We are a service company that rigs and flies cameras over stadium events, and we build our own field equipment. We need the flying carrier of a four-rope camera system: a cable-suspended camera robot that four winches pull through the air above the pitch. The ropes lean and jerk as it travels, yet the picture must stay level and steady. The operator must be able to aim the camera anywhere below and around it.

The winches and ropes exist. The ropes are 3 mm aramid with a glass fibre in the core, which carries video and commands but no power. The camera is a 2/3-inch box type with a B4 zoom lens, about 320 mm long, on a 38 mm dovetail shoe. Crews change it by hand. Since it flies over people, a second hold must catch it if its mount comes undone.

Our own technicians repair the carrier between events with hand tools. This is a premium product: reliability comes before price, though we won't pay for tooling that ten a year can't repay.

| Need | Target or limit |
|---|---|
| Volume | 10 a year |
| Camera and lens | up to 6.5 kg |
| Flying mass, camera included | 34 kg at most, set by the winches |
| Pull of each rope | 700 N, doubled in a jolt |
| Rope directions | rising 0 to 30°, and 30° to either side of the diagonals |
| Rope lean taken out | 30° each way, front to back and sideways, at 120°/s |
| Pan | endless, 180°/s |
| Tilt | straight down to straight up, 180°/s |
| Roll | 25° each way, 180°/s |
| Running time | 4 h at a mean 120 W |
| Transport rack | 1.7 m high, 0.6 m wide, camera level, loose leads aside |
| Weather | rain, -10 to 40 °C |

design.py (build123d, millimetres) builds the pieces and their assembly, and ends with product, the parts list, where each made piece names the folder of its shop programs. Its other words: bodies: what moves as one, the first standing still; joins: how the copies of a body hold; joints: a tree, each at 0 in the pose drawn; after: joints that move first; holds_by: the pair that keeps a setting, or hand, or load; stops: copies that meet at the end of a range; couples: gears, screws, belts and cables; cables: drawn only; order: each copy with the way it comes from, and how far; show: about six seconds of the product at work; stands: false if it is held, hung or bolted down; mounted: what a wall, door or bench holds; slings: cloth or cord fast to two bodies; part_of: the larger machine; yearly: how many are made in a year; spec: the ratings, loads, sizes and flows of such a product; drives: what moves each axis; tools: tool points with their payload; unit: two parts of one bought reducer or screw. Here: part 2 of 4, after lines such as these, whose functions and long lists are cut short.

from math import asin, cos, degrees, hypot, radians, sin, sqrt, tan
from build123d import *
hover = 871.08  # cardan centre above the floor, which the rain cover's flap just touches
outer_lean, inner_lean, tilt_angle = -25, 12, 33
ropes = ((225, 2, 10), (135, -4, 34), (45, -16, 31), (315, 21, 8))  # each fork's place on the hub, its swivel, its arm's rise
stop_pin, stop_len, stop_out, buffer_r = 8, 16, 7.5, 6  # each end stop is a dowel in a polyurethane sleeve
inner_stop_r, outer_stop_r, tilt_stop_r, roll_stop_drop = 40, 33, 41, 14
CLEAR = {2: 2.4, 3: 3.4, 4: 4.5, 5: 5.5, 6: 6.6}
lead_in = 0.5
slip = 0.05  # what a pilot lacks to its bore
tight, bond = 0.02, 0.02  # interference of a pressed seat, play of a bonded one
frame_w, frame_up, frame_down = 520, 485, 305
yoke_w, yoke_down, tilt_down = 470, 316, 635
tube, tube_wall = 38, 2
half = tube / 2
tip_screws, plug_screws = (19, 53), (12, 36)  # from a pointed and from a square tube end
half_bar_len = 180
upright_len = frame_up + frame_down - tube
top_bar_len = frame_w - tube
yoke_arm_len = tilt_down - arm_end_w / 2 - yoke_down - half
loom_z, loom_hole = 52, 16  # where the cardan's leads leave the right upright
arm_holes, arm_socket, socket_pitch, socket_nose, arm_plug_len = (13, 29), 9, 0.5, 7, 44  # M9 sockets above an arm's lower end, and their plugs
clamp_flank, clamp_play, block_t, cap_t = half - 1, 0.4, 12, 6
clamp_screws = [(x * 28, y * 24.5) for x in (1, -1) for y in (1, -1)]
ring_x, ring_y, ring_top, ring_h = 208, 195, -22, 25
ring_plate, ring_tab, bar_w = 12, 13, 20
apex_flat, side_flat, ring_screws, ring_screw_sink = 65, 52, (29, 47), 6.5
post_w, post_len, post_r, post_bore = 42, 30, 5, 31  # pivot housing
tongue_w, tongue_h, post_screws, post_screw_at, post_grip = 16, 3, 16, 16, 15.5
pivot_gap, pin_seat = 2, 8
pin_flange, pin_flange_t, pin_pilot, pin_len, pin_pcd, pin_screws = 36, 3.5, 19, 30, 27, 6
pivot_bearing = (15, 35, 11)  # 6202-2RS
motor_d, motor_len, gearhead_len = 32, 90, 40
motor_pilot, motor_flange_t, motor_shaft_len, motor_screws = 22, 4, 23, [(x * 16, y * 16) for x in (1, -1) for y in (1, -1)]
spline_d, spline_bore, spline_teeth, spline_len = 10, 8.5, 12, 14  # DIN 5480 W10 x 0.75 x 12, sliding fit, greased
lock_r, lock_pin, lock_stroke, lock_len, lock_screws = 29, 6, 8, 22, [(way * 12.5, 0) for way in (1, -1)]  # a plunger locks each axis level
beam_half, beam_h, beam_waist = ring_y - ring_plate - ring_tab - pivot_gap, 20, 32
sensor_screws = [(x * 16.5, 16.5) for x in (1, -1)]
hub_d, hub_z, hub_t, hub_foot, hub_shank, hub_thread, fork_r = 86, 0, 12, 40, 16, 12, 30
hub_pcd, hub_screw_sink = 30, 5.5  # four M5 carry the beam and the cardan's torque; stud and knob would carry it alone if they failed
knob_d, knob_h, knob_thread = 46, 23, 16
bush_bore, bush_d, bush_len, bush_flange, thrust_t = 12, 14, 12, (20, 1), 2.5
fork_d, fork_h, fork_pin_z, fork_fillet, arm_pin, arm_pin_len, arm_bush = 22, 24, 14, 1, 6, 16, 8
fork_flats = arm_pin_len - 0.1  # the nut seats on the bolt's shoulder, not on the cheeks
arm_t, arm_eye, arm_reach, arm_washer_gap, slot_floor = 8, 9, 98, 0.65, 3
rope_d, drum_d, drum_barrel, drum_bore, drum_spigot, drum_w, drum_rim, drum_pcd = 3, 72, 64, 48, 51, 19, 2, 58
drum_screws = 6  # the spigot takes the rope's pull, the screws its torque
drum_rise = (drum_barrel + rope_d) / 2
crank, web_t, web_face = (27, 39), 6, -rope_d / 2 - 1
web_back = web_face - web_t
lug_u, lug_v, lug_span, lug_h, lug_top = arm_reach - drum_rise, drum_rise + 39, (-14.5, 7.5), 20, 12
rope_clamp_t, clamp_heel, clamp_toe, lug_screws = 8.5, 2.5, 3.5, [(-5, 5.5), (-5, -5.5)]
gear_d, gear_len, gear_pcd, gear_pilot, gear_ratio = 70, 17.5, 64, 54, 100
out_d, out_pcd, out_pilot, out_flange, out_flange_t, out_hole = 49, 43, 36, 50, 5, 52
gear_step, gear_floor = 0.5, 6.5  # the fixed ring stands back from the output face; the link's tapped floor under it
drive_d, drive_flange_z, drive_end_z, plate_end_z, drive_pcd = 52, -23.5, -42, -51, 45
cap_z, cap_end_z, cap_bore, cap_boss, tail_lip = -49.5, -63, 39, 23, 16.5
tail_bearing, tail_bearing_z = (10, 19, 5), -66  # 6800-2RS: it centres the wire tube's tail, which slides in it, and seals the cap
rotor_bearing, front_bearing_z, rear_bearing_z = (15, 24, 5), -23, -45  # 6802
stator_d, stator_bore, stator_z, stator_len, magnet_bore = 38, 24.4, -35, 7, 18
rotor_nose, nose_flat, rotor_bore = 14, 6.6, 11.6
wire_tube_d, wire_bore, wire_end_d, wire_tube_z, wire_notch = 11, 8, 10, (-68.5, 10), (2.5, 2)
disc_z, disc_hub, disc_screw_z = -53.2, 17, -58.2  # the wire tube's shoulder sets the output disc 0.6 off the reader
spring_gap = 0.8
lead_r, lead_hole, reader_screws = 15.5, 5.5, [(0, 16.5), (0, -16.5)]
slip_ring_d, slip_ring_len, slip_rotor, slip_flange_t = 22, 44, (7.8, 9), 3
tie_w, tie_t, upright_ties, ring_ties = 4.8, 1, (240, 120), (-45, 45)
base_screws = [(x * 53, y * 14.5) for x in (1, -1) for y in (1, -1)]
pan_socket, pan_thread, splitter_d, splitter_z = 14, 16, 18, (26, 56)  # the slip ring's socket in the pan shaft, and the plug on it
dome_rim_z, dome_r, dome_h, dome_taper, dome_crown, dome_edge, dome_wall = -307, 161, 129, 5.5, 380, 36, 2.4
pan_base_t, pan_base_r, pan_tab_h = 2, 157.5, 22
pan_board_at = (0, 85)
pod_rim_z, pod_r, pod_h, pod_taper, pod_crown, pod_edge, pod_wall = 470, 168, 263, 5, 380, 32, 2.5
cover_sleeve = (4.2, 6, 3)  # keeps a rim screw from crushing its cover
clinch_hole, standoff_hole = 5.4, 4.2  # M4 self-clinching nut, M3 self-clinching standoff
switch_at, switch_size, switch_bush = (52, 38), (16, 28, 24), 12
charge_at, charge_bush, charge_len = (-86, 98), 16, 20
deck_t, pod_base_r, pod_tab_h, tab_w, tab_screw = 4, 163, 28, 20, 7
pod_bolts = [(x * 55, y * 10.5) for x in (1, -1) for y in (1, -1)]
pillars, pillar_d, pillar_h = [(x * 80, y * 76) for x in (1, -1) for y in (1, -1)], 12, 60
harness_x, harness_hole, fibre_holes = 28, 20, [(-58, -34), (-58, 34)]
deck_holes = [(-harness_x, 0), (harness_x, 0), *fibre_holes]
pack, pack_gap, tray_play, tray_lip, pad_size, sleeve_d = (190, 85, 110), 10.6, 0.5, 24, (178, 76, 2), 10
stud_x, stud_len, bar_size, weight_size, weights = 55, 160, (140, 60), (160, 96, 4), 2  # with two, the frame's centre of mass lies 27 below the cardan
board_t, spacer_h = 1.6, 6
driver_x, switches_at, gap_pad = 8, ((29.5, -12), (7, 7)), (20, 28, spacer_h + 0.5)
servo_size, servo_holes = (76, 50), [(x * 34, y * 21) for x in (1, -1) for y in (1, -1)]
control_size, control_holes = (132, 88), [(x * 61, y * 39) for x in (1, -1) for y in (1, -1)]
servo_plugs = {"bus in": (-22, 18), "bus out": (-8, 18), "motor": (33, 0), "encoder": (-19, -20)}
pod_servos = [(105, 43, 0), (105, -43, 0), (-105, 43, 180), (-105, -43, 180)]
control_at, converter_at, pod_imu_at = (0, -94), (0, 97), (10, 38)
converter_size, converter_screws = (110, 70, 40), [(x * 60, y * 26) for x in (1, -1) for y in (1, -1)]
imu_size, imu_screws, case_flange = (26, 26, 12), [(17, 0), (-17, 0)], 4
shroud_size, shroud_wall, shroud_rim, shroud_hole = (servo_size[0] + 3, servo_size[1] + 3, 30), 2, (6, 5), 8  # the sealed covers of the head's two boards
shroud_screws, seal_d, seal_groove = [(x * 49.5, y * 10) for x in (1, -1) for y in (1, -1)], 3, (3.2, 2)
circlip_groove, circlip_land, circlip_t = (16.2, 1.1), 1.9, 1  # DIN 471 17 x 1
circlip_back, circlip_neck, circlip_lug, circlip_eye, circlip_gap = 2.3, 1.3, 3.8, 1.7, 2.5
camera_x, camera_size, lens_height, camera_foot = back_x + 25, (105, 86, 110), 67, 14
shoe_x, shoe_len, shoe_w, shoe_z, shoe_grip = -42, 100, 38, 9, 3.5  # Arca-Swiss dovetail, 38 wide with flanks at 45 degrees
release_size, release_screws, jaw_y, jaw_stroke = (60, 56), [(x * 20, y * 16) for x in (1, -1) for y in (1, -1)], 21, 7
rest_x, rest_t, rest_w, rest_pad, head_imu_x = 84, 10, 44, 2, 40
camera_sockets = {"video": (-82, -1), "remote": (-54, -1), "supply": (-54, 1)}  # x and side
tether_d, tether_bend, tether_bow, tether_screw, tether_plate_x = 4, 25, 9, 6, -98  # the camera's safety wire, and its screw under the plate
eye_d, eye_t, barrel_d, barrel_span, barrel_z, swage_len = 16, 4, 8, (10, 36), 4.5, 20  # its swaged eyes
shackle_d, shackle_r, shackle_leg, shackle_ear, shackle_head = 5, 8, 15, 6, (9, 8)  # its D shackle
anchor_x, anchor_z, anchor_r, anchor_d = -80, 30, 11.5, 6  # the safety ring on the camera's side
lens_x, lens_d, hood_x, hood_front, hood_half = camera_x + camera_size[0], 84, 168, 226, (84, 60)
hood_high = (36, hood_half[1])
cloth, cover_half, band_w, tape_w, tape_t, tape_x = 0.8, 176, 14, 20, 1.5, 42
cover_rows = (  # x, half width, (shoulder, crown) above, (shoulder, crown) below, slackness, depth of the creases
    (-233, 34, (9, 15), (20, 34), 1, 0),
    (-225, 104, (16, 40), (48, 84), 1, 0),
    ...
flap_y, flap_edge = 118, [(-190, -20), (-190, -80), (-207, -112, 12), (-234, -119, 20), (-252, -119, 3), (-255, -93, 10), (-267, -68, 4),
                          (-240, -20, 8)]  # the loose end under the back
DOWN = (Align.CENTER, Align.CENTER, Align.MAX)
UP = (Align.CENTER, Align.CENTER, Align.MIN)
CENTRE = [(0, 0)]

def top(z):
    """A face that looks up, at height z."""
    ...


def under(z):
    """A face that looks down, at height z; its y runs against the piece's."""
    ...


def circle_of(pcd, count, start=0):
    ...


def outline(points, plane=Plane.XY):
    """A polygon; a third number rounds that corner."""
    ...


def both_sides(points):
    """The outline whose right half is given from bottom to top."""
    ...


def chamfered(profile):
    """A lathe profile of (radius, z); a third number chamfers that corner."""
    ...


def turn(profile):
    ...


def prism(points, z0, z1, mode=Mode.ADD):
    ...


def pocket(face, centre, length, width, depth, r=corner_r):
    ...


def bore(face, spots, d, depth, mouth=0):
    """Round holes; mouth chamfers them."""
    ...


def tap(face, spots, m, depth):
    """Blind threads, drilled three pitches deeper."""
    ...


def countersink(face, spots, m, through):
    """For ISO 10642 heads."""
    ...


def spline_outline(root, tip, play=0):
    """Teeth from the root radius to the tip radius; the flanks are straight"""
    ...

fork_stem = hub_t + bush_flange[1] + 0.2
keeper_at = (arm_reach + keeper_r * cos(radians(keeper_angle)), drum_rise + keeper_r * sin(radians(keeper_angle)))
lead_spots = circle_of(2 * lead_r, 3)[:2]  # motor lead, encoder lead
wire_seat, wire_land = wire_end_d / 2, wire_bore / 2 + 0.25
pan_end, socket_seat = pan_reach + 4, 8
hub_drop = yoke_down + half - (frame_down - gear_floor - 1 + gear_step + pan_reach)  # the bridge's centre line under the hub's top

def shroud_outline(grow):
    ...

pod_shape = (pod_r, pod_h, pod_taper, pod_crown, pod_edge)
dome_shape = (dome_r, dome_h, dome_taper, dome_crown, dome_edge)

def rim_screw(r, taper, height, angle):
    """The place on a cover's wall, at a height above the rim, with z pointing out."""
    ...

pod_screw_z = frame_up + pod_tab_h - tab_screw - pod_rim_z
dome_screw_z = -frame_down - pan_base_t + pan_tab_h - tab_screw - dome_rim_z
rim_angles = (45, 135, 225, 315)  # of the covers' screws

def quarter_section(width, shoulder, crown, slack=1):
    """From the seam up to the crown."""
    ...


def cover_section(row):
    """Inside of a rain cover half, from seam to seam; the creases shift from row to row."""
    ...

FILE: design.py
def cover_skin(side, thickness):
    """The sections of one half, moved outward by a thickness; seam and ends stay in their planes."""
    grid = [cover_section(row)[side < 0] for row in range(len(cover_rows))]
    sections = []
    for i, row in enumerate(grid):
        points = []
        for k, p in enumerate(row):
            normals = [((grid[i + a][k] - p) * a).cross((p - row[k + b]) * b).normalized() * side for a in (1, -1)
                       for b in (1, -1) if 0 <= i + a < len(grid) and 0 <= k + b < len(row)]
            mean = sum(normals, Vector())
            way = Vector(mean.X * (0 < i < len(grid) - 1), mean.Y, mean.Z * (0 < k < len(row) - 1)).normalized()
            points.append(p + way * thickness * len(normals) / way.dot(mean))
        sections.append(Wire.make_polygon(points))
    return Solid.make_loft(sections, ruled=True)


def rain_cover(side):
    add(cover_skin(side, cloth))
    add(cover_skin(side, 0), mode=Mode.SUBTRACT)
    Box(1000, 2 * cover_half, 1000, mode=Mode.INTERSECT)  # open at both sides for the tilt pivots


def make_cover_flap():
    """Sewn on round the lower half's near back corner."""
    belly = section(Plane.XZ.offset(flap_y).to_local_coords(cover_skin(-1, cloth)), Plane.XY)
    with BuildPart() as part:
        with BuildSketch():
            add(outline(flap_edge))
            add(belly, mode=Mode.SUBTRACT)
        extrude(amount=cloth, dir=(0, 0, 1))
    return part.part


def make_seam_tape():
    """Over the seam from a pivot to the lens hood, where the band takes over."""
    seam = [(x, width) for x, width, *_ in cover_rows]
    plan = outline([(x, -width) for x, width in seam] + seam[::-1])
    with BuildPart() as part:
        with BuildSketch():
            add(offset(plan, cloth + tape_t, kind=Kind.INTERSECTION, mode=Mode.PRIVATE))
            add(offset(plan, cloth, kind=Kind.INTERSECTION, mode=Mode.PRIVATE), mode=Mode.SUBTRACT)
            with Locations((tape_x, 0)):
                Rectangle(hood_x - 8 - tape_x, 2 * cover_half, align=Align.MIN, mode=Mode.INTERSECT)
        extrude(amount=tape_w / 2, both=True)
    return part.part


def make_rain_cover_top():
    with BuildPart() as part:
        rain_cover(1)
    return part.part


def make_rain_cover_bottom():
    with BuildPart() as part:
        rain_cover(-1)
    return part.part


# ---- Decks inside the covers
def bent_tab(place, start, width, thickness, angle, height):
    """A tab bent up by angle on an inside radius of one thickness; the bend begins at x = start, the tip's outer edge is at height."""
    a, r = radians(angle), 2 * thickness
    straight = (height - r * (1 - cos(a))) / sin(a)
    with BuildSketch() as sketch:
        with BuildLine():
            for radius in (r, r - thickness):
                bend = CenterArc((start, r), radius, -90, angle)
                Line(bend @ 1, bend @ 1 + Vector(cos(a), sin(a)) * straight)
            tip = Vector(start + r * sin(a), r - r * cos(a)) + Vector(cos(a), sin(a)) * straight
            Line(tip, tip + Vector(-sin(a), cos(a)) * thickness)
            Line((start, 0), (start, thickness))
        make_face()
    extrude(place * Plane.XZ.location * sketch.sketch, width / 2, both=True)


def tab_start(r, taper, rise, thickness):
    """Where the bend begins for a tab that lies inside a cover whose rim is rise below the deck."""
    lean = radians(taper)
    return r - (cover_sleeve[2] + 2 * thickness) / cos(lean) - (rise + 2 * thickness) * tan(lean)


pod_tab = tab_start(pod_r, pod_taper, frame_up - pod_rim_z, deck_t)
pan_tab = tab_start(dome_r, dome_taper, -frame_down - pan_base_t - dome_rim_z, pan_base_t)


def round_deck(r, thickness, start, height, shape, rise, screw_z):
    Cylinder(r, thickness, align=UP)
    for angle in rim_angles:
        face = Plane(Rot(0, 0, angle) * Pos(0, 0, thickness))
        pocket(face, (start + r / 2, 0), r, tab_w, thickness, 0)
        for side in (1, -1):
            pocket(face, (start - thickness + r / 2, side * (tab_w + thickness) / 2), r, thickness, thickness, 0)  # bend relief
        bent_tab(Rot(0, 0, angle), start, tab_w, thickness, 90 + shape[2], height)
        bore(Plane(Pos(0, 0, -rise) * rim_screw(shape[0], shape[2], screw_z, angle)), CENTRE, clinch_hole, cover_sleeve[2] + thickness + 0.5)


def on_deck(at, holes):
    return [(at[0] + x, at[1] + y) for x, y in holes]


pod_threads = [*on_deck(control_at, control_holes), *on_deck(converter_at, converter_screws), *on_deck(pod_imu_at, imu_screws),
               *[p for at in pod_servos for p in on_deck(at, servo_holes)]]


def make_pod_base():
    with BuildPart() as part:
        round_deck(pod_base_r, deck_t, pod_tab, pod_tab_h, pod_shape, frame_up - pod_rim_z, pod_screw_z)
        face = top(deck_t)
        bore(face, pod_bolts, CLEAR[5], deck_t)
        bore(face, pillars, CLEAR[4], deck_t)
        bore(face, deck_holes, harness_hole, deck_t)
        bore(face, [switch_at], switch_bush + 0.5, deck_t)
        bore(face, [charge_at], charge_bush + 0.5, deck_t)
        bore(face, pod_threads, 3, deck_t)
    return part.part


def make_pan_base():
    with BuildPart() as part:
        round_deck(pan_base_r, pan_base_t, pan_tab, pan_tab_h, dome_shape, -frame_down - pan_base_t - dome_rim_z, dome_screw_z)
        face = top(pan_base_t)
        bore(face, CENTRE, gear_d + 2, pan_base_t)
        bore(face, base_screws, CLEAR[4], pan_base_t)
        bore(face, on_deck(pan_board_at, servo_holes), standoff_hole, pan_base_t)
    return part.part


tray_half = (pack[0] / 2 + tray_play - deck_t, pack[1] + pack_gap / 2 + tray_play - deck_t)  # to the start of the bends
tray_lips = (110, 120)
studs = [(stud_x, 0), (-stud_x, 0)]


def make_battery_tray():
    with BuildPart() as part:
        prism(both_sides([(tray_half[0] - 2, 2 - tray_half[1], 6), (tray_half[0] - 2, tray_half[1] - 2, 6)]), 0, deck_t)
        for k in range(4):
            with Locations(Rot(0, 0, 90 * k)):
                Box(tray_half[k % 2], tray_lips[k % 2], deck_t, align=(Align.MIN, Align.CENTER, Align.MIN))
            bent_tab(Rot(0, 0, 90 * k), tray_half[k % 2], tray_lips[k % 2], deck_t, 90, tray_lip)
        for way in (1, -1):
            pocket(top(deck_t), (0, way * 50), 110, 44, deck_t, 10)
        countersink(top(deck_t), pillars, 4, deck_t)
        bore(top(deck_t), studs, 6, deck_t)
    return part.part


def pillar_profile():
    return [(0, 0), (pillar_d / 2, 0, lead_in), (pillar_d / 2, pillar_h, lead_in), (0, pillar_h)]


def make_pillar():
    with BuildPart() as part:
        turn(pillar_profile())
        tap(top(pillar_h), CENTRE, 4, 10)
        tap(under(0), CENTRE, 4, 10)
    return part.part


def stud_plate(length, width, thickness):
    with BuildSketch() as sketch:
        RectangleRounded(length, width, 8)
    extrude(sketch.sketch, thickness)
    bore(top(thickness), studs, CLEAR[6], thickness)


def make_battery_bar():
    with BuildPart() as part:
        stud_plate(*bar_size, deck_t)
    return part.part


def make_trim_weight():
    with BuildPart() as part:
        stud_plate(*weight_size)
    return part.part


def bare_board(size, holes):
    with BuildSketch() as sketch:
        Rectangle(*size)
    extrude(sketch.sketch, board_t)
    bore(top(board_t), holes, 3.2, board_t)


def make_servo_board():
    with BuildPart() as part:
        bare_board(servo_size, servo_holes)
    return part.part


def make_control_board():
    with BuildPart() as part:
        bare_board(control_size, control_holes)
    return part.part


# ---- Bought parts
def make_ring(bore_d, outside, z0, z1):
    with BuildPart() as part:
        turn([(bore_d / 2, z0), (outside / 2, z0), (outside / 2, z1), (bore_d / 2, z1)])
    return part.part


def make_bearing_ring(size, outer):
    d, outside, width = size
    race = d + 0.32 * (outside - d)
    seat, track = (outside / 2, race / 2 + 0.2) if outer else (d / 2, race / 2)
    with BuildPart() as part:
        turn([(seat, 0, 0.3), (track, 0), (track, width), (seat, width, 0.3)])
    return part.part


def make_circlip():
    """As it sits in its groove, from z = 0 down; open toward +x."""
    seat, offset = circlip_groove[0] / 2, (circlip_back - circlip_neck) / 2
    with BuildPart() as part:
        with BuildSketch():
            with Locations((-offset, 0)):
                Circle(seat + circlip_back - offset)
            with Locations((seat, 0)):
                Rectangle(2 * circlip_lug, circlip_gap + 4 * circlip_eye)
                Rectangle(2 * circlip_lug, circlip_gap, mode=Mode.SUBTRACT)
            Circle(seat + circlip_lug, mode=Mode.INTERSECT)
            Circle(seat, mode=Mode.SUBTRACT)
            with Locations(*[(seat + circlip_eye, way * (circlip_gap / 2 + circlip_eye)) for way in (1, -1)]):
                Circle(circlip_eye / 2, mode=Mode.SUBTRACT)
        extrude(amount=-circlip_t)
    return part.part


def hex_socket(z, flats, depth):
    with BuildSketch(top(z)) as sketch:
        RegularPolygon(flats / 2, 6, major_radius=False)
    extrude(sketch.sketch, -depth, mode=Mode.SUBTRACT)


def make_screw(kind, m, length):
    """ISO 4762 cap, ISO 7380 button or ISO 10642 countersunk screw."""
    r = m / 2
    cap = {2: 3.8, 3: 5.5, 4: 7, 5: 8.5, 6: 10}[m] / 2
    head = {"ISO4762": [(r, 0), (cap, 0), (cap, m, 0.08 * m), (0, m)],
            "ISO7380": [(r, 0), (0.95 * m, 0), (0.95 * m, 0.08 * m), (0.8 * m, 0.3 * m), (0.42 * m, 0.55 * m), (0, 0.55 * m)],
            "ISO10642": [(r, -0.62 * m), (1.12 * m, 0), (0, 0)]}[kind]
    with BuildPart() as part:
        turn([(0, -length), (r, -length, 0.1 * m), *head])
        hex_socket(head[-1][1], 0.8 * m if kind == "ISO4762" else 0.62 * m, 0.35 * m)
    return part.part


def make_lock_nut(m):
    """ISO 7040."""
    flats, height, collar = {5: (8, 4.7, 6.2), 6: (10, 5.2, 7), 8: (13, 6.8, 9.2)}[m]
    with BuildPart() as part:
        with BuildSketch():
            RegularPolygon(flats / 2, 6, major_radius=False)
        extrude(amount=height)
        Cylinder(0.44 * flats, collar, align=UP)
        bore(top(collar), CENTRE, m, collar)
    return part.part


def make_knurled_nut():
    with BuildPart() as part:
        turn([(3, 0), (6, 0), (6, 7.8), (12, 7.8), (12, 13.8), (3, 13.8)])
    return part.part


def make_rod(d, z0, z1):
    with BuildPart() as part:
        turn([(0, z0), (d / 2, z0, 0.1 * d), (d / 2, z1, 0.1 * d), (0, z1)])
    return part.part


def make_arm_bolt():
    """ISO 7379 shoulder screw."""
    shoulder = arm_pin_len
    with BuildPart() as part:
        turn([(0, -shoulder - 9.5), (2.5, -shoulder - 9.5, 0.5), (2.5, -shoulder), (arm_pin / 2 - 0.01, -shoulder), (arm_pin / 2 - 0.01, 0), (5, 0),
              (5, 4.5, 0.5), (0, 4.5)])
        hex_socket(4.5, 3, 2.5)
    return part.part


def make_fork_bush():
    flange, lip = bush_flange
    with BuildPart() as part:
        turn([(bush_bore / 2, lip - bush_len), (bush_d / 2 + tight, lip - bush_len, 0.3), (bush_d / 2 + tight, 0), (flange / 2, 0), (flange / 2, lip),
              (bush_bore / 2, lip, fork_fillet)])
    return part.part


def make_gearmotor_case():
    """Square flange at z = 0, body below, gland toward +x."""
    r, seal = motor_d / 2, spline_d / 2 + 0.05
    with BuildPart() as part:
        prism(both_sides([(post_w / 2, -post_w / 2, post_r), (post_w / 2, post_w / 2, post_r)]), -motor_flange_t, 0)
        bore(top(0), CENTRE, 2 * seal, motor_flange_t)
        turn([(0, -motor_len), (r, -motor_len, 1.5), (r, 14 - motor_len), (r - 1, 14 - motor_len), (r - 1, -gearhead_len), (r, -gearhead_len),
              (r, -gearhead_len + 6), (r - 0.5, -gearhead_len + 6), (r - 0.5, -8), (r, -8), (r, 0), ((motor_pilot - slip) / 2, 0),
              ((motor_pilot - slip) / 2, 2), (seal, 2), (seal, -8), (9.05, -8), (9.05, -12), (0, -12)])
        with Locations(Plane.YZ), Locations((0, 7 - motor_len)):
            Cylinder(4, r + 5, align=UP)
        bore(top(0), motor_screws, CLEAR[4], motor_flange_t)
    return part.part


def make_gearmotor_shaft():
    r, start = spline_d / 2 - 0.05, motor_shaft_len - spline_len - 2
    with BuildPart() as part:
        prism(spline_outline(spline_bore / 2 - 0.2, r - 0.05, 0.02), start, motor_shaft_len)
        revolve(outline(chamfered([(0, start), (r, start), (r, motor_shaft_len, 1), (0, motor_shaft_len)]), Plane.XZ), Axis.Z, mode=Mode.INTERSECT)
        turn([(0, -11.95), (9, -11.95), (9, -8.05), (r, -8.05), (r, start), (0, start)])
    return part.part


lock_collar_z = 4 - lock_len


def make_lock_body():
    """Index plunger on its flange, in the pivot housing's coordinates."""
    with BuildPart() as part:
        prism(both_sides([(8, post_w / 2), (8, lock_r + 7, 4)]), -lock_len, 0)
        with Locations((0, post_w / 2, -post_screw_at)):
            Box(34, case_flange, 12, align=(Align.CENTER, Align.MIN, Align.CENTER))
        bore(top(0), [(0, lock_r)], lock_pin + slip, lock_len)
        bore(top(lock_collar_z + 2 + lock_stroke), [(0, lock_r)], 9, 2 + lock_stroke)
        bore(Plane((0, post_w / 2 + case_flange, -post_screw_at), (1, 0, 0), (0, 1, 0)), lock_screws, CLEAR[4], case_flange)
    return part.part


def make_lock_pin():
    """Drawn back, in its rest position."""
    r, knob = lock_pin / 2, -lock_len - lock_stroke
    with BuildPart() as part:
        turn([(0, knob - 12), (7.5, knob - 12, 2), (7.5, knob - 7), (5, knob - 4), (5, knob), (r, knob), (r, lock_collar_z), (4.4, lock_collar_z),
              (4.4, lock_collar_z + 2), (r, lock_collar_z + 2), (r, 0, 0.8), (0, 0)])
    return part.part


def make_ring_sensor():
    """Inclinometer; back at z = 0, plug toward +y."""
    with BuildPart() as part:
        prism(both_sides([(post_w / 2, -18, 3), (post_w / 2, post_w / 2, 3)]), 0, 4)
        prism(both_sides([(13, -15, 3), (13, post_w / 2, 3)]), 4, 20)
        with Locations(Plane((0, post_w / 2, 10), (1, 0, 0), (0, 1, 0))):
            Cylinder(8, 22, align=UP)
            Cylinder(5, 34, align=UP)
        bore(top(4), sensor_screws, CLEAR[3], 4)
    return part.part


def make_grommet(hole, panel, bore_d, flange, lip):
    """The panel lies from z = 0 down."""
    with BuildPart() as part:
        turn([(bore_d / 2, -panel - lip), (hole / 2 - 0.3, -panel - lip), (hole / 2 + 0.7, -panel), (hole / 2, -panel), (hole / 2, 0), (flange / 2, 0),
              (flange / 2, lip, lip / 2), (bore_d / 2, lip)])
    return part.part


def make_fibre_plug():
    with BuildPart() as part:
        turn([(0, 0), (2, 0), (4.5, 7), (4.5, 30), (1.25, 30), (1.25, 37), (0, 37)])
    return part.part


def make_output_bearing():
    with BuildPart() as part:
        turn([(out_d / 2 + 0.05, -15), (gear_d / 2, -15), (gear_d / 2, -gear_step, 0.3), (out_d / 2 + 0.05, -gear_step)])
        bore(top(0), circle_of(gear_pcd, 8, 22.5), CLEAR[3], gear_len)
    return part.part


def make_flexspline():
    with BuildPart() as part:
        turn([(17.3, -2.5), (17.3, -16), (gear_pilot / 2, -16), (gear_pilot / 2, -gear_len), (gear_d / 2, -gear_len), (gear_d / 2, -15), (26, -15), (26, -15.5),
              (17.9, -15.5), (17.9, -2.5)])
        bore(top(0), circle_of(gear_pcd, 8, 22.5), CLEAR[3], gear_len)
    return part.part


def make_circular_spline():
    with BuildPart() as part:
        turn([(out_pilot / 2, -14.5), (out_d / 2, -14.5), (out_d / 2, 0), (out_pilot / 2, 0, 0.3)])
        bore(top(0), circle_of(out_pcd, 8), 3, 9)
    return part.part


def make_stator():
    r, inner, end = stator_d / 2 - 0.02, stator_bore / 2, stator_z + stator_len
    with BuildPart() as part:
        turn([(inner, stator_z), (inner + 0.6, stator_z), (inner + 0.6, stator_z - 4, 1), (r - 1, stator_z - 4, 1), (r - 1, stator_z), (r, stator_z),
              (r, end), (r - 1, end), (r - 1, end + 4, 1), (inner + 0.6, end + 4, 1), (inner + 0.6, end), (inner, end)])
    return part.part


def make_encoder_reader():
    with BuildPart() as part:
        turn([(6, plate_end_z - board_t), (19, plate_end_z - board_t), (19, plate_end_z), (6, plate_end_z)])
        bore(top(plate_end_z), reader_screws, CLEAR[2], board_t)
        bore(top(plate_end_z), [(lead_r + 1, 0)], 7, board_t)
    return part.part


def make_output_disc():
    with BuildPart() as part:
        r = wire_seat
        turn([(r, disc_z), (r, disc_screw_z - 2.3), (disc_hub / 2, disc_screw_z - 2.3), (disc_hub / 2, disc_z - 2.8), (11, disc_z - 2.8), (11, disc_z)])
        bore(Plane.YZ.offset(disc_hub / 2), [(0, disc_screw_z)], 3, disc_hub / 2)
    return part.part


def make_set_screw(m, length):
    """ISO 4026."""
    with BuildPart() as part:
        turn([(0, -length), (m / 2, -length, 0.12 * m), (m / 2, 0), (0, 0)])
        hex_socket(0, m / 2, m / 2)
    return part.part


slip_ring_z = cap_end_z - spacer_h


def make_slip_ring_stator():
    with BuildPart() as part:
        with BuildSketch(top(slip_ring_z)), PolarLocations(drive_pcd / 2 - 7, 3, -60):
            SlotCenterToCenter(14, 8)
        extrude(amount=-slip_flange_t)
        with Locations((0, 0, slip_ring_z)):
            Cylinder(slip_ring_d / 2, slip_ring_len, align=DOWN)
        bore(top(slip_ring_z), CENTRE, slip_rotor[0] + 0.1, 20)
        bore(under(slip_ring_z - slip_flange_t), circle_of(drive_pcd, 3, 60), CLEAR[3], slip_flange_t)
    return part.part


def make_slip_ring_rotor():
    """Two dogs lie in the wire tube's notch."""
    with BuildPart() as part:
        turn([(0, slip_ring_z - 19.5), (slip_rotor[0] / 2, slip_ring_z - 19.5), (slip_rotor[0] / 2, slip_ring_z + slip_rotor[1], lead_in), (0, slip_ring_z + slip_rotor[1])])
        with Locations((0, 0, wire_tube_z[0])):
            Box(wire_end_d, wire_notch[0] - 0.05, wire_notch[1], align=UP)
    return part.part


def make_pan_socket():
    spigot, end = (pan_socket - slip) / 2, splitter_z[0] + 6
    with BuildPart() as part:
        turn([(0, pan_end - socket_seat + 0.5), (spigot, pan_end - socket_seat + 0.5, 0.3), (spigot, pan_end), (pan_thread / 2, pan_end),
              (pan_thread / 2, end, lead_in), (0, end)])
    return part.part


def make_lead_splitter():
    """A plug with a screw ring, and a moulded back that four leads leave."""
    start, end = splitter_z
    with BuildPart() as part:
        turn([(pan_thread / 2, start), (splitter_d / 2, start), (splitter_d / 2, end, 1.5), (0, end), (0, start + 6), (pan_thread / 2, start + 6)])
    return part.part


def make_arm_socket():
    """Its flange lies on z = 0."""
    with BuildPart() as part:
        turn([(0, -10), (arm_socket / 2, -10, lead_in), (arm_socket / 2, 0), (6, 0), (6, 1.5, lead_in), (socket_nose / 2, 1.5), (socket_nose / 2, -5), (0, -5)])
    return part.part


def make_arm_plug():
    """On its socket, in the socket's coordinates."""
    with BuildPart() as part:
        turn([(0, -4), (socket_nose / 2, -4, lead_in), (socket_nose / 2, 1.5), (5.25, 1.5, lead_in), (5.25, 12), (4.75, 12), (4.75, 28), (2.75, arm_plug_len),
              (0, arm_plug_len)])
    return part.part


def make_charge_socket():
    """Flange and cap under z = 0, threaded body above."""
    with BuildPart() as part:
        turn([(0, -14), (10, -14, 1.5), (10, -3), (11, -3), (11, 0), (charge_bush / 2, 0), (charge_bush / 2, charge_len, 1), (0, charge_len)])
    return part.part


def make_socket_nut():
    with BuildPart() as part:
        with BuildSketch():
            RegularPolygon(9.5, 6, major_radius=False)
        extrude(amount=4)
        bore(top(4), CENTRE, charge_bush, 4)
    return part.part


def make_cover_seal():
    """Drawn unsqueezed; the cover presses it by a third."""
    rim = shroud_rim[0]
    with BuildPart() as part:
        extrude(shroud_outline((rim + seal_d) / 2) - shroud_outline((rim - seal_d) / 2), seal_d)
        fillet(part.edges().group_by(Axis.Z)[0] + part.edges().group_by(Axis.Z)[-1], 0.45 * seal_d)
    return part.part


def dovetail(z0, z1):
    """The shoe's section, across y."""
    neck = shoe_w / 2 - shoe_grip
    return outline(both_sides([(shoe_w / 2, z0), (neck, z0 + shoe_grip), (neck, z1)]), Plane.YZ)


def make_release_base():
    """Quick-release clamp with its fixed jaw; it stands on z = 0."""
    length, width = release_size
    with BuildPart() as part:
        prism([(-length / 2, -width / 2, 3), (length / 2, -width / 2, 3), (length / 2, jaw_y), (-length / 2, jaw_y)], 0, shoe_z + shoe_grip)
        extrude(dovetail(shoe_z, camera_foot), length, both=True, mode=Mode.SUBTRACT)
        pocket(top(camera_foot), (0, width / 2), length, width, camera_foot - shoe_z, 0)
        bore(under(0), release_screws, 4, shoe_z)
        bore(Plane((0, jaw_y, shoe_z / 2), (1, 0, 0), (0, 1, 0)), CENTRE, 5.05, jaw_y)
        bore(Plane((0, 2 + jaw_stroke, shoe_z / 2), (1, 0, 0), (0, 1, 0)), CENTRE, 7, 2 + jaw_stroke)
    return part.part


def make_release_jaw():
    """The moving jaw with its screw and knob, drawn tight."""
    length, width = release_size
    neck, knob = shoe_w / 2 - shoe_grip, camera_size[1] / 2 + 3
    with BuildPart() as part:
        extrude(outline([(jaw_y + 0.5, 0.5), (width / 2, 0.5), (width / 2, shoe_z + shoe_grip), (neck, shoe_z + shoe_grip), (shoe_w / 2 - 0.3, shoe_z + 0.3),
                         (jaw_y + 0.5, shoe_z + 0.3)], Plane.YZ), length / 2, both=True)
        revolve(outline(chamfered([(0, 0), (3.4, 0), (3.4, 2), (2.5, 2), (2.5, width / 2), (3.5, width / 2), (3.5, knob), (9, knob, 1), (9, knob + 12, 1), (0, knob + 12)]),
                        top(shoe_z / 2)), Axis((0, 0, shoe_z / 2), (0, 1, 0)))
    return part.part


def make_wave_generator():
    with BuildPart() as part:
        turn([(rotor_nose / 2, -9), (17.25, -9), (17.25, -2.5), (rotor_nose / 2, -2.5)])
        prism([(nose_flat + bond, -3), (rotor_nose, -3), (rotor_nose, 3), (nose_flat + bond, 3)], -9, -2.5)
    return part.part


def make_clinch_nut():
    with BuildPart() as part:
        turn([(2, -0.9), (clinch_hole / 2, -0.9), (clinch_hole / 2, 0), (3.95, 0), (3.95, 2), (2, 2)])
    return part.part


def make_main_switch():
    """Toggle switch; it stands on z = 0, its bushing points down."""
    with BuildPart() as part:
        Box(*switch_size, align=UP)
        fillet(part.edges().filter_by(Axis.Z), 2)
        Cylinder(switch_bush / 2, deck_t + 7, align=DOWN)
        Cylinder(2.5, deck_t + 22, align=DOWN)
    return part.part


def make_switch_boot():
    """A nut with a rubber cap over the toggle."""
    with BuildPart() as part:
        with BuildSketch():
            RegularPolygon(8.5, 6, major_radius=False)
        extrude(amount=6)
        turn([(0, 6), (7.5, 6), (7.5, 9), (4, 13), (4, 24, 1.5), (0, 24)])
        bore(under(0), CENTRE, switch_bush, 7.5)
        bore(under(0), CENTRE, 5.2, 22.5)
    return part.part


def make_lens_pad():
    with BuildPart() as part:
        turn([(lens_d / 2 - 0.3, -rest_t / 2), (lens_d / 2 + rest_pad - 0.3, -rest_t / 2), (lens_d / 2 + rest_pad - 0.3, rest_t / 2),
              (lens_d / 2 - 0.3, rest_t / 2)])
        Box(rest_w - 4, lens_d, rest_t, align=(Align.CENTER, Align.MAX, Align.CENTER), mode=Mode.INTERSECT)
    return part.part


def make_tie(width, height, lead):
    """Round a bar along z, and round the leads that lie on its +y face."""
    def loop(grow):
        return both_sides([(width / 2 + grow, -height / 2 - grow), (width / 2 + grow, height / 2 + grow), (width / 2 - 5, height / 2 + lead + grow)])

    with BuildPart() as part:
        prism(loop(tie_t), -tie_w / 2, tie_w / 2)
        prism(loop(0), -tie_w / 2, tie_w / 2, Mode.SUBTRACT)
    return part.part


def make_case(size, screws, ear=8):
    """A sealed electronics case on a mounting flange."""
    with BuildPart() as part:
        with BuildSketch():
            RectangleRounded(*size[:2], 3)
        extrude(amount=size[2])
        with BuildSketch():
            RectangleRounded(max(size[0], 2 * screws[0][0] + ear), max(size[1], 2 * screws[0][1] + ear), 3)
        extrude(amount=case_flange)
        bore(top(case_flange), screws, CLEAR[3], case_flange)
    return part.part


def make_block(size, r):
    with BuildPart() as part:
        Box(*size, align=UP)
        fillet(part.edges(), r)
    return part.part


def hood_outline(grow, share=1):
    quarter = quarter_section(*[size * share + grow for size in (hood_half[0], *hood_high)])
    return both_sides([(y, -z) for y, z in quarter[:0:-1]] + quarter)


def make_tether_eye():
    """It lies on z = 0; the wire leaves its barrel along x."""
    start, end = barrel_span
    mouth = Plane.YZ.offset(end)
    with BuildPart() as part:
        with BuildSketch():
            Circle(eye_d / 2)
            Rectangle(end - swage_len, barrel_d - 2, align=(Align.MIN, Align.CENTER))
        extrude(amount=eye_t)
        with BuildSketch(mouth), Locations((0, barrel_z)):
            Circle(barrel_d / 2)
        extrude(amount=start - end)
        bore(mouth, [(0, barrel_z)], tether_d, swage_len)
        bore(top(eye_t), CENTRE, CLEAR[tether_screw], eye_t)
    return part.part


shackle_half = shackle_r + shackle_ear / 2


def make_shackle():
    """Its pin lies along z and screws into the lower ear; the bow is toward -x."""
    with BuildPart() as part:
        with BuildLine(Plane.XZ):
            Line((0, shackle_r), (-shackle_leg, shackle_r))
            ThreePointArc((-shackle_leg, shackle_r), (-shackle_leg - shackle_r, 0), (-shackle_leg, -shackle_r))
            Line((-shackle_leg, -shackle_r), (0, -shackle_r))
        with BuildSketch(Plane.YZ), Locations((0, shackle_r)):
            Circle(shackle_d / 2)
        sweep()
        with Locations((0, 0, shackle_r), (0, 0, -shackle_r)):
            Cylinder(shackle_d, shackle_ear)
        bore(top(shackle_half), CENTRE, CLEAR[shackle_d], shackle_ear)
        bore(under(-shackle_half), CENTRE, shackle_d, shackle_ear)
    return part.part


def make_shackle_pin():
    """In the shackle's coordinates."""
    head_r, head_top = shackle_head[0] / 2, shackle_half + shackle_head[1]
    with BuildPart() as part:
        turn([(0, -shackle_half), (shackle_d / 2, -shackle_half, lead_in), (shackle_d / 2, shackle_half), (head_r, shackle_half), (head_r, head_top, 1), (0, head_top)])
    return part.part


def make_camera():
    """Box camera on its quick-release shoe, with a B4 zoom lens, servo grip and hood, in the head's coordinates."""
    length, width, height = camera_size
    r, body_z = lens_d / 2, camera_foot - lens_height
    with BuildPart() as part:
        with Locations((camera_x + length / 2, 0, body_z)):
            Box(length, width, height, align=UP)
        fillet(part.edges().filter_by(Axis.X), 5)
        extrude(Pos(shoe_x, 0, -lens_height) * dovetail(shoe_z, camera_foot), shoe_len / 2, both=True)
        with Locations(*[(shoe_x + way * (shoe_len / 2 - 3), 0, shoe_z - lens_height) for way in (1, -1)]):
            Cylinder(2, 2.5, align=DOWN)  # safety stops
        for x, side in camera_sockets.values():
            with Locations(Plane((x, side * width / 2, 0), (1, 0, 0), (0, side, 0))):
                Cylinder(5, 10, align=UP)
        with Locations((anchor_x, width / 2, anchor_z)):
            Torus(anchor_r, anchor_d / 2)
        revolve(outline([(lens_x, 0), (hood_x, 0), (hood_x, r + 1), (128, r + 1), (128, r), (62, r), (62, r - 3), (34, r - 3), (34, r - 8), (lens_x, r - 8)]),
                Axis.X)
        with Locations((72, r + 16, 0)):
            Box(92, 44, 52)
        loft([outline(hood_outline(0, share), Plane.YZ.offset(x)) for x, share in ((hood_x, 0.76), (cover_rows[-2][0] + 2, 1), (hood_front, 1))], ruled=True)
        loft([outline(hood_outline(-3, share), Plane.YZ.offset(x)) for x, share in ((hood_x + 8, 0.7), (hood_front, 1))], ruled=True, mode=Mode.SUBTRACT)
    return part.part


def make_hood_band():
    with BuildPart() as part:
        extrude(outline(hood_outline(cloth + 1), Plane.YZ.offset(hood_front - band_w)), band_w, dir=(1, 0, 0))
        extrude(outline(hood_outline(cloth), Plane.YZ.offset(hood_front - band_w)), band_w, dir=(1, 0, 0), mode=Mode.SUBTRACT)
    return part.part


# ---- Where everything goes. Each link has a frame; put() gives copies to a body, step() says how they come in.
# Every screw in a tapped hole is set with medium thread-locker, except the covers' rim screws and the knob's lock screw.
FRAME = Pos(0, 0, hover)
RING = FRAME * Rot(outer_lean, 0, 0)
HUB = RING * Rot(0, inner_lean, 0)
YOKE = FRAME * Rot(0, 0, 90)
HEAD = FRAME * Pos(0, 0, -tilt_down) * Rot(0, -tilt_angle, 0)
FLIP = Rot(180, 0, 0)
X, Y, Z = Vector(1, 0, 0), Vector(0, 1, 0), Vector(0, 0, 1)
places, bodies, joins, order, buffers = {}, {"hub": []}, [], [], {}


def frame_at(origin, x, z):
    return Plane(origin, x, z).location


def point(place, *p):
    return [round(v, 3) for v in (place * Pos(*p)).position]

def heading(place, way=Z):
    return [round(v, 5) for v in ((place * Pos(Vector(way))).position - place.position).normalized()]


def put(piece, body, *spots):
    first = len(places.setdefault(piece, []))
    places[piece] += spots
    copies = [f"{piece}-{first + k + 1}" for k in range(len(spots))]
    bodies.setdefault(body, []).extend(copies)
    return copies


def step(steps, copies, place=None, way=Z, travel=60):
    steps.append({"put": copies} | ({"from": heading(place, way), "travel": travel} if place else {}))
    return copies


def fit(steps, piece, body, place, way=Z, travel=60):
    """One copy that comes in along a direction of its own frame."""
    return step(steps, put(piece, body, place), place if steps else None, way, travel)[0]


def fasten(steps, piece, body, face, spots, travel=45):
    """Screws, nuts or spacers that stand on a face."""
    return step(steps, put(piece, body, *[face * Pos(x, y) for x, y in spots]), face, Z, travel)


def grommets(steps, piece, body, face, spots):
    fasten(steps, piece, body, face, spots, 15)


def bring(steps, name, group, place, way=Z, travel=80):
    """A group that was built aside."""
    steps.append({"group": name, "steps": group})
    step(steps, ["@" + name], place, way, travel)


def bearing(steps, piece, outer_body, inner_body, place, way):
    return step(steps, put(piece + " outer ring", outer_body, place) + put(piece + " inner ring", inner_body, place), place, way, 50)


def tube_screws(steps, body, middle, spots):
    """Button heads in both faces of a tube; middle is the plane between them."""
    for side in (1, -1):
        fasten(steps, "Tube screw", body, middle * Pos(0, 0, side * half) * (FLIP if side < 0 else Pos()), [(x, side * y) for x, y in spots], 14)


def clinch_nuts(steps, deck, thickness, place, r, taper, height):
    for angle in rim_angles:
        seat = place * rim_screw(r, taper, height, angle) * Pos(0, 0, -cover_sleeve[2] - thickness) * FLIP
        joins.append([fit(steps, "Clinch nut", "frame", seat, Z, 10), deck, "press"])


def close_cover(steps, piece, screw, place, r, taper, height, travel):
    """The sleeves are bonded in the cover, and come off with it."""
    group, seats = [], [place * rim_screw(r, taper, height, angle) for angle in rim_angles]
    shell = fit(group, piece, "frame", place)
    joins.extend([fit(group, "Cover sleeve", "frame", seat, Z, 15), shell, "glue"] for seat in seats)
    bring(steps, piece.lower(), group, place, Z, travel)
    for seat in seats:
        fit(steps, screw, "frame", seat, Z, 15)


def board(steps, piece, body, place, holes, deck):
    hot, thin = [(driver_x, 0)] if piece == "Servo board" else switches_at, deck == "Pan base"
    joins.extend([pad, deck + "-1", "glue"] for pad in fasten(steps, "Thermal pad", body, place, hot, 20))
    if not thin:
        fasten(steps, "Board spacer", body, place, holes, 20)
    fit(steps, piece, body, place * Pos(0, 0, spacer_h), Z, 30)
    fasten(steps, "Case screw" if thin else "Board screw", body, place * Pos(0, 0, spacer_h + board_t), holes, 20)
    return place * Pos(0, 0, spacer_h + board_t)


def board_cover(steps, body, place):
    group = []
    cover_copy = fit(group, "Board cover", body, place)
    joins.append([fit(group, "Cover seal", body, place * Pos(0, 0, seal_groove[1] - seal_d + 0.1), -Z, 10), cover_copy, "glue"])
    grommets(group, "Cover grommet", body, place * Pos(0, 0, shroud_size[2] + shroud_wall), servo_plugs.values())
    bring(steps, cover_copy.lower(), group, place, Z, 30)
    fasten(steps, "Board screw", body, place * Pos(0, 0, shroud_rim[1]), shroud_screws, 20)


def levelling_drive(steps, name, body, pin_body, station, pin, gland):
    """Housing and gearmotor, screwed on the beam or a side block. station: z outward, y up."""
    group, motor = [], station * Pos(0, 0, -post_len)
    housing = fit(group, "Pivot housing", body, station)
    shaft = pin * Pos(0, 0, pin_seat + pivot_gap + post_len) * FLIP
    pair = step(group, put("Gearmotor", body, motor * Rot(0, 0, gland)) + put("Gearmotor shaft", pin_body, shaft), station, -Z, 40)
    fasten(group, "Motor screw", body, motor * Pos(0, 0, -motor_flange_t) * FLIP, motor_screws, 20)
    bring(steps, name, group, station, Y, 40)
    fasten(steps, "Housing screw", body, station * frame_at((0, ring_top - post_grip, -post_screw_at), X, -Y), [(post_screws, 0), (-post_screws, 0)], 40)
    return {"by": pair, "housing": housing, "on": body, "station": station, "motor": motor * Rot(0, 0, gland)}


def pivot_pin(steps, body, place, drive):
    """The bearing is pressed on by its inner ring; later its outer ring slides into the housing, with a low-strength retaining compound."""
    pin = fit(steps, "Pivot pin", body, place, -Z)
    fasten(steps, "Pin screw", body, place * Pos(0, 0, -pin_flange_t) * FLIP, circle_of(pin_pcd, pin_screws, 30))
    outer, inner = bearing(steps, "Pivot bearing", drive["on"], body, drive["station"] * Pos(0, 0, -pivot_bearing[2]), -Z)
    joins.extend([[inner, pin, "press"], [outer, drive["housing"], "glue"]])


def end_stop(steps, joint, body, face, holder):
    pin = fit(steps, "Stop pin", body, face * Pos(0, 0, stop_out - stop_len), Z, 20)
    buffer = fit(steps, "Stop buffer", body, face, Z, 15)
    joins.extend([[pin, holder, "glue"], [buffer, pin, "press"]])
    buffers.setdefault(joint, []).append(buffer)


def cardan_lock(steps, name, drive):
    body, station = drive["on"], drive["station"]
    drive["lock"] = step(steps, put("Cardan lock", body, station) + put("Cardan lock pin", name, station * Pos(0, lock_r)), station, Y, 30)
    fasten(steps, "Plate screw", body, station * frame_at((0, post_w / 2 + case_flange, -post_screw_at), X, Y), lock_screws, 20)


def strain_wave_drive(steps, name, body, out_body, place, out_place, output, out_screw, out_grip):
    """Builds one drive, screws it into the link that is already there, and closes it."""
    group, rotor, rotor_steps, plate_steps = [], name + " rotor", [], []
    housing = fit(group, "Drive housing", body, place)
    stator = fit(group, "Motor stator", body, place, -Z)
    shaft = fit(rotor_steps, "Rotor shaft", rotor, place)
    magnets = fit(rotor_steps, "Motor rotor", rotor, place, -Z)
    front = bearing(rotor_steps, "Rotor bearing", body, rotor, place * Pos(0, 0, front_bearing_z), Z)
    rear = bearing(rotor_steps, "Rotor bearing", body, rotor, place * Pos(0, 0, rear_bearing_z), -Z)
    bring(group, name + " rotor", rotor_steps, place, -Z)
    joins.append([rear[0], fit(plate_steps, "Drive end plate", body, place), "glue"])  # the compound cures while the spring preloads both bearings
    fit(plate_steps, "Preload spring", body, place * Pos(0, 0, rear_bearing_z - spring_gap), Z, 20)
    bring(group, name + " end plate", plate_steps, place, -Z, 30)
    gear = put("Output bearing", body, place) + put("Flexspline", body, place) + put("Circular spline", out_body, out_place) + put("Wave generator", rotor,
            place)
    step(group, gear, place, Z, 30)
    bring(steps, name + " drive", group, place, -Z, 50)
    fasten(steps, "Mount screw", body, place * Pos(0, 0, drive_flange_z) * FLIP, circle_of(gear_pcd, 8, 22.5))
    group = []
    flange = fit(group, output, out_body, out_place)
    wire_tube = fit(group, "Wire tube", out_body, out_place, -Z, 20)
    bring(steps, name + " output", group, place, Z, 90)
    fasten(steps, out_screw, out_body, out_place * Pos(0, 0, out_grip), circle_of(out_pcd, 8))
    motor_disc = fit(steps, "Motor encoder disc", rotor, place, -Z, 30)
    fit(steps, "Encoder reader", body, place, -Z, 30)
    fasten(steps, "Encoder screw", body, place * Pos(0, 0, plate_end_z - board_t) * FLIP, reader_screws, 20)
    fit(steps, "Output encoder disc", out_body, out_place, -Z, 20)
    fit(steps, "Disc screw", out_body, out_place * frame_at(((wire_end_d - bond) / 2 + 4, 0, disc_screw_z), Y, X), Z, 10)
    group = []
    cap = fit(group, "Drive cap", body, place)
    tail = bearing(group, "Tail bearing", body, out_body, place * Pos(0, 0, tail_bearing_z), Z)
    grommets(group, "Cap grommet", body, place * Pos(0, 0, cap_end_z + 2), lead_spots)
    bring(steps, name + " cap", group, place, -Z, 25)
    back, cap_screws = place * Pos(0, 0, cap_end_z) * FLIP, circle_of(drive_pcd, 3, 60)
    if name == "pan":
        fasten(steps, "Board spacer", body, back, cap_screws, 20)
        step(steps, put("Slip ring stator", body, place) + put("Slip ring rotor", out_body, out_place), place, -Z, 30)
        fasten(steps, "Slip ring screw", body, back * Pos(0, 0, spacer_h + slip_flange_t), cap_screws)
        joins.append([fit(steps, "Pan socket", out_body, out_place, Z, 20), flange, "glue"])
    else:
        fasten(steps, "Mount screw", body, back, cap_screws)
    joins.extend([[front[0], housing, "glue"], [front[1], shaft, "press"], [rear[1], shaft, "press"], [stator, housing, "glue"], [magnets, shaft, "glue"],
                  [gear[3], shaft, "glue"], [wire_tube, flange, "glue"], [motor_disc, shaft, "glue"], [tail[0], cap, "press"]])
    return {"by": [stator, magnets], "gear": [gear[3], gear[2]], "place": place, "on": body}


def corner_at(link, x, z, sx, sz):
    return link * frame_at((x, 0, z), (sx, 0, -sz), (-sx, 0, -sz))


def tube_at(link, x, z, along, face=-Y):
    return link * frame_at((x, 0, z), along, face)


def tip_spots(length=None):
    return [(length - s if length else s, 0) for s in tip_screws]


# Inner beam and ring
WAYS = (-1, 1)
inner_pins = {way: RING * frame_at((0, way * (ring_y - ring_plate - ring_tab + pin_seat), 0), Z, -way * Y) for way in WAYS}
outer_pins = {way: FRAME * frame_at((way * (ring_x + pivot_gap + pin_seat), 0, 0), Z, -way * X) for way in WAYS}
fit(order, "Inner beam", "hub", HUB * Pos(0, 0, ring_top))
inner = {way: levelling_drive(order, f"inner drive {way + 2}", "hub", "ring", HUB * frame_at((0, way * beam_half, 0), -way * X, way * Y), inner_pins[way],
                              90 + 90 * way) for way in WAYS}
cardan_lock(order, "inner lock", inner[1])
apexes = {way: RING * frame_at((0, way * ring_y, 0), -way * X, way * Y) for way in WAYS}
ring_screw_spots = [(way * s, ring_top - ring_h / 2) for s in ring_screws for way in WAYS]
for way in WAYS:
    steps = []
    apex = fit(steps, "Apex block", "ring", apexes[way])
    pivot_pin(steps, "ring", inner_pins[way], inner[way])
    end_stop(steps, "inner cardan", "ring", apexes[way] * Pos(0, -inner_stop_r, -ring_plate - ring_tab) * FLIP, apex)
    bring(order, f"apex {way + 2}", steps, apexes[way], Z, 40)
step(order, put("Ring bar", "ring", *[RING * Pos(0, 0, ring_top - ring_h / 2) * Rot(*turned) for turned in ((0, 0, 0), (0, 0, 180), (180, 0, 0), (0, 180, 0))]),
     RING, -Z)
outer = {}
for way in WAYS:
    fasten(order, "Ring screw", "ring", apexes[way] * Pos(0, 0, -ring_screw_sink), ring_screw_spots)
    steps, station = [], RING * frame_at((way * ring_x, 0, 0), way * Y, way * X)
    side_block = fit(steps, "Side block", "ring", RING * Pos(way * ring_x, 0, ring_top) * Rot(0, 0, -90 * way))
    end_stop(steps, "outer cardan", "ring", station * Pos(0, -outer_stop_r), side_block)
    outer[way] = levelling_drive(steps, f"outer drive {way + 2}", "ring", "frame", station, outer_pins[way], 90 - 90 * way)
    if way < 0:
        cardan_lock(steps, "outer lock", outer[way])
    bring(order, f"side {way + 2}", steps, station, Z, 140)
    fasten(order, "Ring screw", "ring", station * Pos(0, 0, -ring_screw_sink), ring_screw_spots)
fit(order, "Ring inclinometer", "ring", apexes[-1])
fasten(order, "Case screw", "ring", apexes[-1] * Pos(0, 0, 4), sensor_screws)

# Rope hub
steps, forks, arms = [], [], []
fit(steps, "Rope hub", "hub", HUB)
for k, (azimuth, swivel, rise) in enumerate(ropes, 1):
    seat = HUB * Rot(0, 0, azimuth) * Pos(fork_r, 0, hub_z + hub_t)
    fork = seat * Pos(0, 0, bush_flange[1]) * Rot(0, 0, swivel)
    arm = fork * Pos(0, 0, fork_pin_z) * Rot(0, -rise, 0) * Rot(90, 0, 0)
    forks.append(fork)
    arms.append(arm)
    joins.append([fit(steps, "Fork bush", "hub", seat, Z, 20), "Rope hub-1", "press"])
    group, clamp, keeper = [], arm * Pos(lug_u, lug_v, lug_top), arm * Pos(*keeper_at, web_face)
    joins.append([fit(group, "Rope arm", f"arm {k}", arm), fit(group, "Arm bush", f"arm {k}", arm, Z, 15), "press"])
    fit(group, "Rope drum", f"arm {k}", arm * Pos(arm_reach, drum_rise, web_face))
    fasten(group, "Drum screw", f"arm {k}", arm * Pos(arm_reach, drum_rise, web_back) * FLIP, circle_of(drum_pcd, drum_screws, 270))
    fit(group, "Rope keeper", f"arm {k}", keeper, Z, 25)
    fit(group, "Keeper screw", f"arm {k}", keeper * Pos(0, 0, drum_w), Z, 30)
    fit(group, "Rope clamp", f"arm {k}", clamp, Z, 20)
    fasten(group, "Rope clamp screw", f"arm {k}", clamp * Pos(0, 0, rope_clamp_t), lug_screws)
    for face in (arm, arm * FLIP):
        fit(group, "Friction washer", f"fork {k}", face * Pos(0, 0, arm_t / 2), Z, 10)
    fit(group, "Rope fork", f"fork {k}", fork, -Z, 40)
    fit(group, "Arm bolt", f"fork {k}", fork * frame_at((0, fork_flats / 2, fork_pin_z), X, Y), Z, 40)
    fit(group, "Arm nut", f"fork {k}", fork * frame_at((0, fork_flats / 2 - arm_pin_len, fork_pin_z), X, -Y), Z, 15)
    bring(steps, f"rope arm {k}", group, fork, Z, 40)
    fit(steps, "Thrust washer", f"fork {k}", fork * Pos(0, 0, -fork_stem) * FLIP, Z, 20)
    fit(steps, "Fork nut", f"fork {k}", fork * Pos(0, 0, -fork_stem - thrust_t) * FLIP * Rot(0, 0, 30), Z, 20)
bring(order, "rope hub", steps, HUB, Z, 50)
fasten(order, "Hub screw", "hub", HUB * Pos(0, 0, ring_top - beam_h + hub_screw_sink) * FLIP, circle_of(hub_pcd, 4, 45), 30)
fit(order, "Hub knob", "hub", HUB * Pos(0, 0, ring_top - beam_h), -Z, 25)
fit(order, "Knob lock screw", "hub", HUB * Pos(0, 0, ring_top - beam_h - knob_h) * FLIP, Z, 25)

# Uprights
tip_x, tip_top, tip_low = frame_w / 2 - half, frame_up - half, half - frame_down
uprights = {way: tube_at(FRAME, way * tip_x, tip_low, Z) for way in WAYS}
for way in WAYS:
    steps, block = [], FRAME * frame_at((way * (frame_w / 2 - tube), 0, 0), Z, way * X)
    fit(steps, "Pivot block", "frame", block)
    pivot_pin(steps, "frame", outer_pins[way], outer[way])
    bring(order, f"pivot {way + 2}", steps, block, Z, 40)
    upright = step(order, put("Right upright" if way > 0 else "Left upright", "frame", uprights[way]), block)[0]
    cap = block * Pos(0, 0, tube) * FLIP
    joins.append([upright, fit(order, "Clamp cap", "frame", cap, -Z), "clamp"])
    fasten(order, "Clamp screw", "frame", cap * Pos(0, 0, -cap_t) * FLIP, clamp_screws, 50)
grommets(order, "Loom grommet", "frame", FRAME * frame_at((frame_w / 2 - tube, 0, loom_z), Z, -X), CENTRE)


def lower_bars(steps, body, link, x, z, sz, name):
    """Two half bars with their corners, pushed on the plugs of the block between them."""
    for way in WAYS:
        group, bar = [], tube_at(link, way * x, z, -way * X)
        fit(group, "Half bar", body, bar)
        step(group, put("Corner", body, corner_at(link, way * x, z, way, sz)), link, way * X, 90)
        tube_screws(group, body, bar, tip_spots())
        bring(steps, f"{name} bar {way + 2}", group, link, way * X)
        tube_screws(steps, body, bar, [(half_bar_len - s, 0) for s in plug_screws])


# Lower bar with the pan drive
steps, PAN = [], FRAME * Pos(0, 0, gear_floor + 1 - gear_step - frame_down) * FLIP
PAN_BASE, DOME = FRAME * Pos(0, 0, -frame_down - pan_base_t), FRAME * Pos(0, 0, dome_rim_z)
fit(steps, "Pan mount", "frame", FRAME * Pos(0, 0, -frame_down))
pan = strain_wave_drive(steps, "pan", "frame", "yoke", PAN, PAN * Rot(0, 0, 90), "Pan shaft", "Output screw", out_flange_t)
lower_bars(steps, "frame", FRAME, tip_x, tip_low, -1, "lower")
group = []
fit(group, "Pan base", "frame", PAN_BASE)
clinch_nuts(group, "Pan base-1", pan_base_t, DOME, dome_r, dome_taper, dome_screw_z)
joins += [[post, "Pan base-1", "press"] for post in step(group, put("Standoff", "frame", *[PAN_BASE * Pos(*at) for at in on_deck(pan_board_at, servo_holes)]),
        PAN_BASE, -Z, 15)]
bring(steps, "pan base", group, PAN_BASE, -Z, 60)
fasten(steps, "Tube screw", "frame", PAN_BASE * FLIP, base_screws)
pan["board"] = board(steps, "Servo board", "frame", PAN_BASE * Pos(*pan_board_at, pan_base_t), servo_holes, "Pan base")
close_cover(steps, "Pan dome", "Dome screw", DOME, dome_r, dome_taper, dome_screw_z, 150)
bring(order, "lower bar", steps, FRAME, -Z, 100)
for way in WAYS:
    tube_screws(order, "frame", uprights[way], tip_spots())

# Top bar with the pod's decks
steps, top_bar = [], tube_at(FRAME, -tip_x, tip_top, X)
POD_BASE, POD = FRAME * Pos(0, 0, frame_up), FRAME * Pos(0, 0, pod_rim_z)
DECK = POD_BASE * Pos(0, 0, deck_t)
TRAY = DECK * Pos(0, 0, pillar_h)
fit(steps, "Top bar", "frame", top_bar)
for way in WAYS:
    step(steps, put("Corner", "frame", corner_at(FRAME, way * tip_x, tip_top, way, 1)), FRAME, way * X, 90)
tube_screws(steps, "frame", top_bar, tip_spots() + tip_spots(top_bar_len))
group = []
fit(group, "Pod base", "frame", POD_BASE)
grommets(group, "Deck grommet", "frame", DECK, deck_holes)
clinch_nuts(group, "Pod base-1", deck_t, POD, pod_r, pod_taper, pod_screw_z)
fit(group, "Main switch", "frame", DECK * Pos(*switch_at), Z, 40)
fit(group, "Switch boot", "frame", POD_BASE * Pos(*switch_at) * FLIP, Z, 30)
fit(group, "Charge socket", "frame", POD_BASE * Pos(*charge_at), -Z, 30)
fit(group, "Charge socket nut", "frame", DECK * Pos(*charge_at), Z, 20)
bring(steps, "pod base", group, POD_BASE)
fasten(steps, "Cradle screw", "frame", POD_BASE * Pos(0, 0, -tube_wall) * FLIP, pod_bolts, 60)
fasten(steps, "Pod nut", "frame", DECK, pod_bolts, 20)
control = board(steps, "Control board", "frame", DECK * Pos(*control_at), control_holes, "Pod base")
pod_boards = [board(steps, "Servo board", "frame", DECK * Pos(x, y) * Rot(0, 0, turned), servo_holes, "Pod base") for x, y, turned in pod_servos]
for piece, at, screws in (("Fibre converter", converter_at, converter_screws), ("Inertial sensor", pod_imu_at, imu_screws)):
    fit(steps, piece, "frame", DECK * Pos(*at))
    fasten(steps, "Case screw", "frame", DECK * Pos(*at, case_flange), screws)
fasten(steps, "Pillar", "frame", DECK, pillars)
fasten(steps, "Plate screw", "frame", POD_BASE * FLIP, pillars, 20)
group = []
fit(group, "Battery tray", "frame", TRAY)
fasten(group, "Battery stud", "frame", TRAY * Pos(0, 0, stud_len - 8), studs, 20)
fasten(group, "Stud nut", "frame", TRAY * FLIP, studs, 15)
bring(steps, "tray", group, TRAY)
fasten(steps, "Tray screw", "frame", TRAY * Pos(0, 0, deck_t), pillars)
bring(order, "top bar", steps, FRAME, Z, 100)
for way in WAYS:
    tube_screws(order, "frame", uprights[way], tip_spots(upright_len))

# Yoke
steps, arm_x, arm_z = [], yoke_w / 2 - half, -yoke_down - half
YOKE_HUB, arm_sockets = YOKE * Pos(0, 0, arm_z + hub_drop), [(yoke_arm_len - s, 0) for s in arm_holes]
yoke_arms = {way: tube_at(YOKE, way * arm_x, arm_z, -Z, Y) for way in WAYS}
fit(steps, "Yoke hub", "yoke", YOKE_HUB)
lower_bars(steps, "yoke", YOKE, arm_x, arm_z, 1, "yoke")
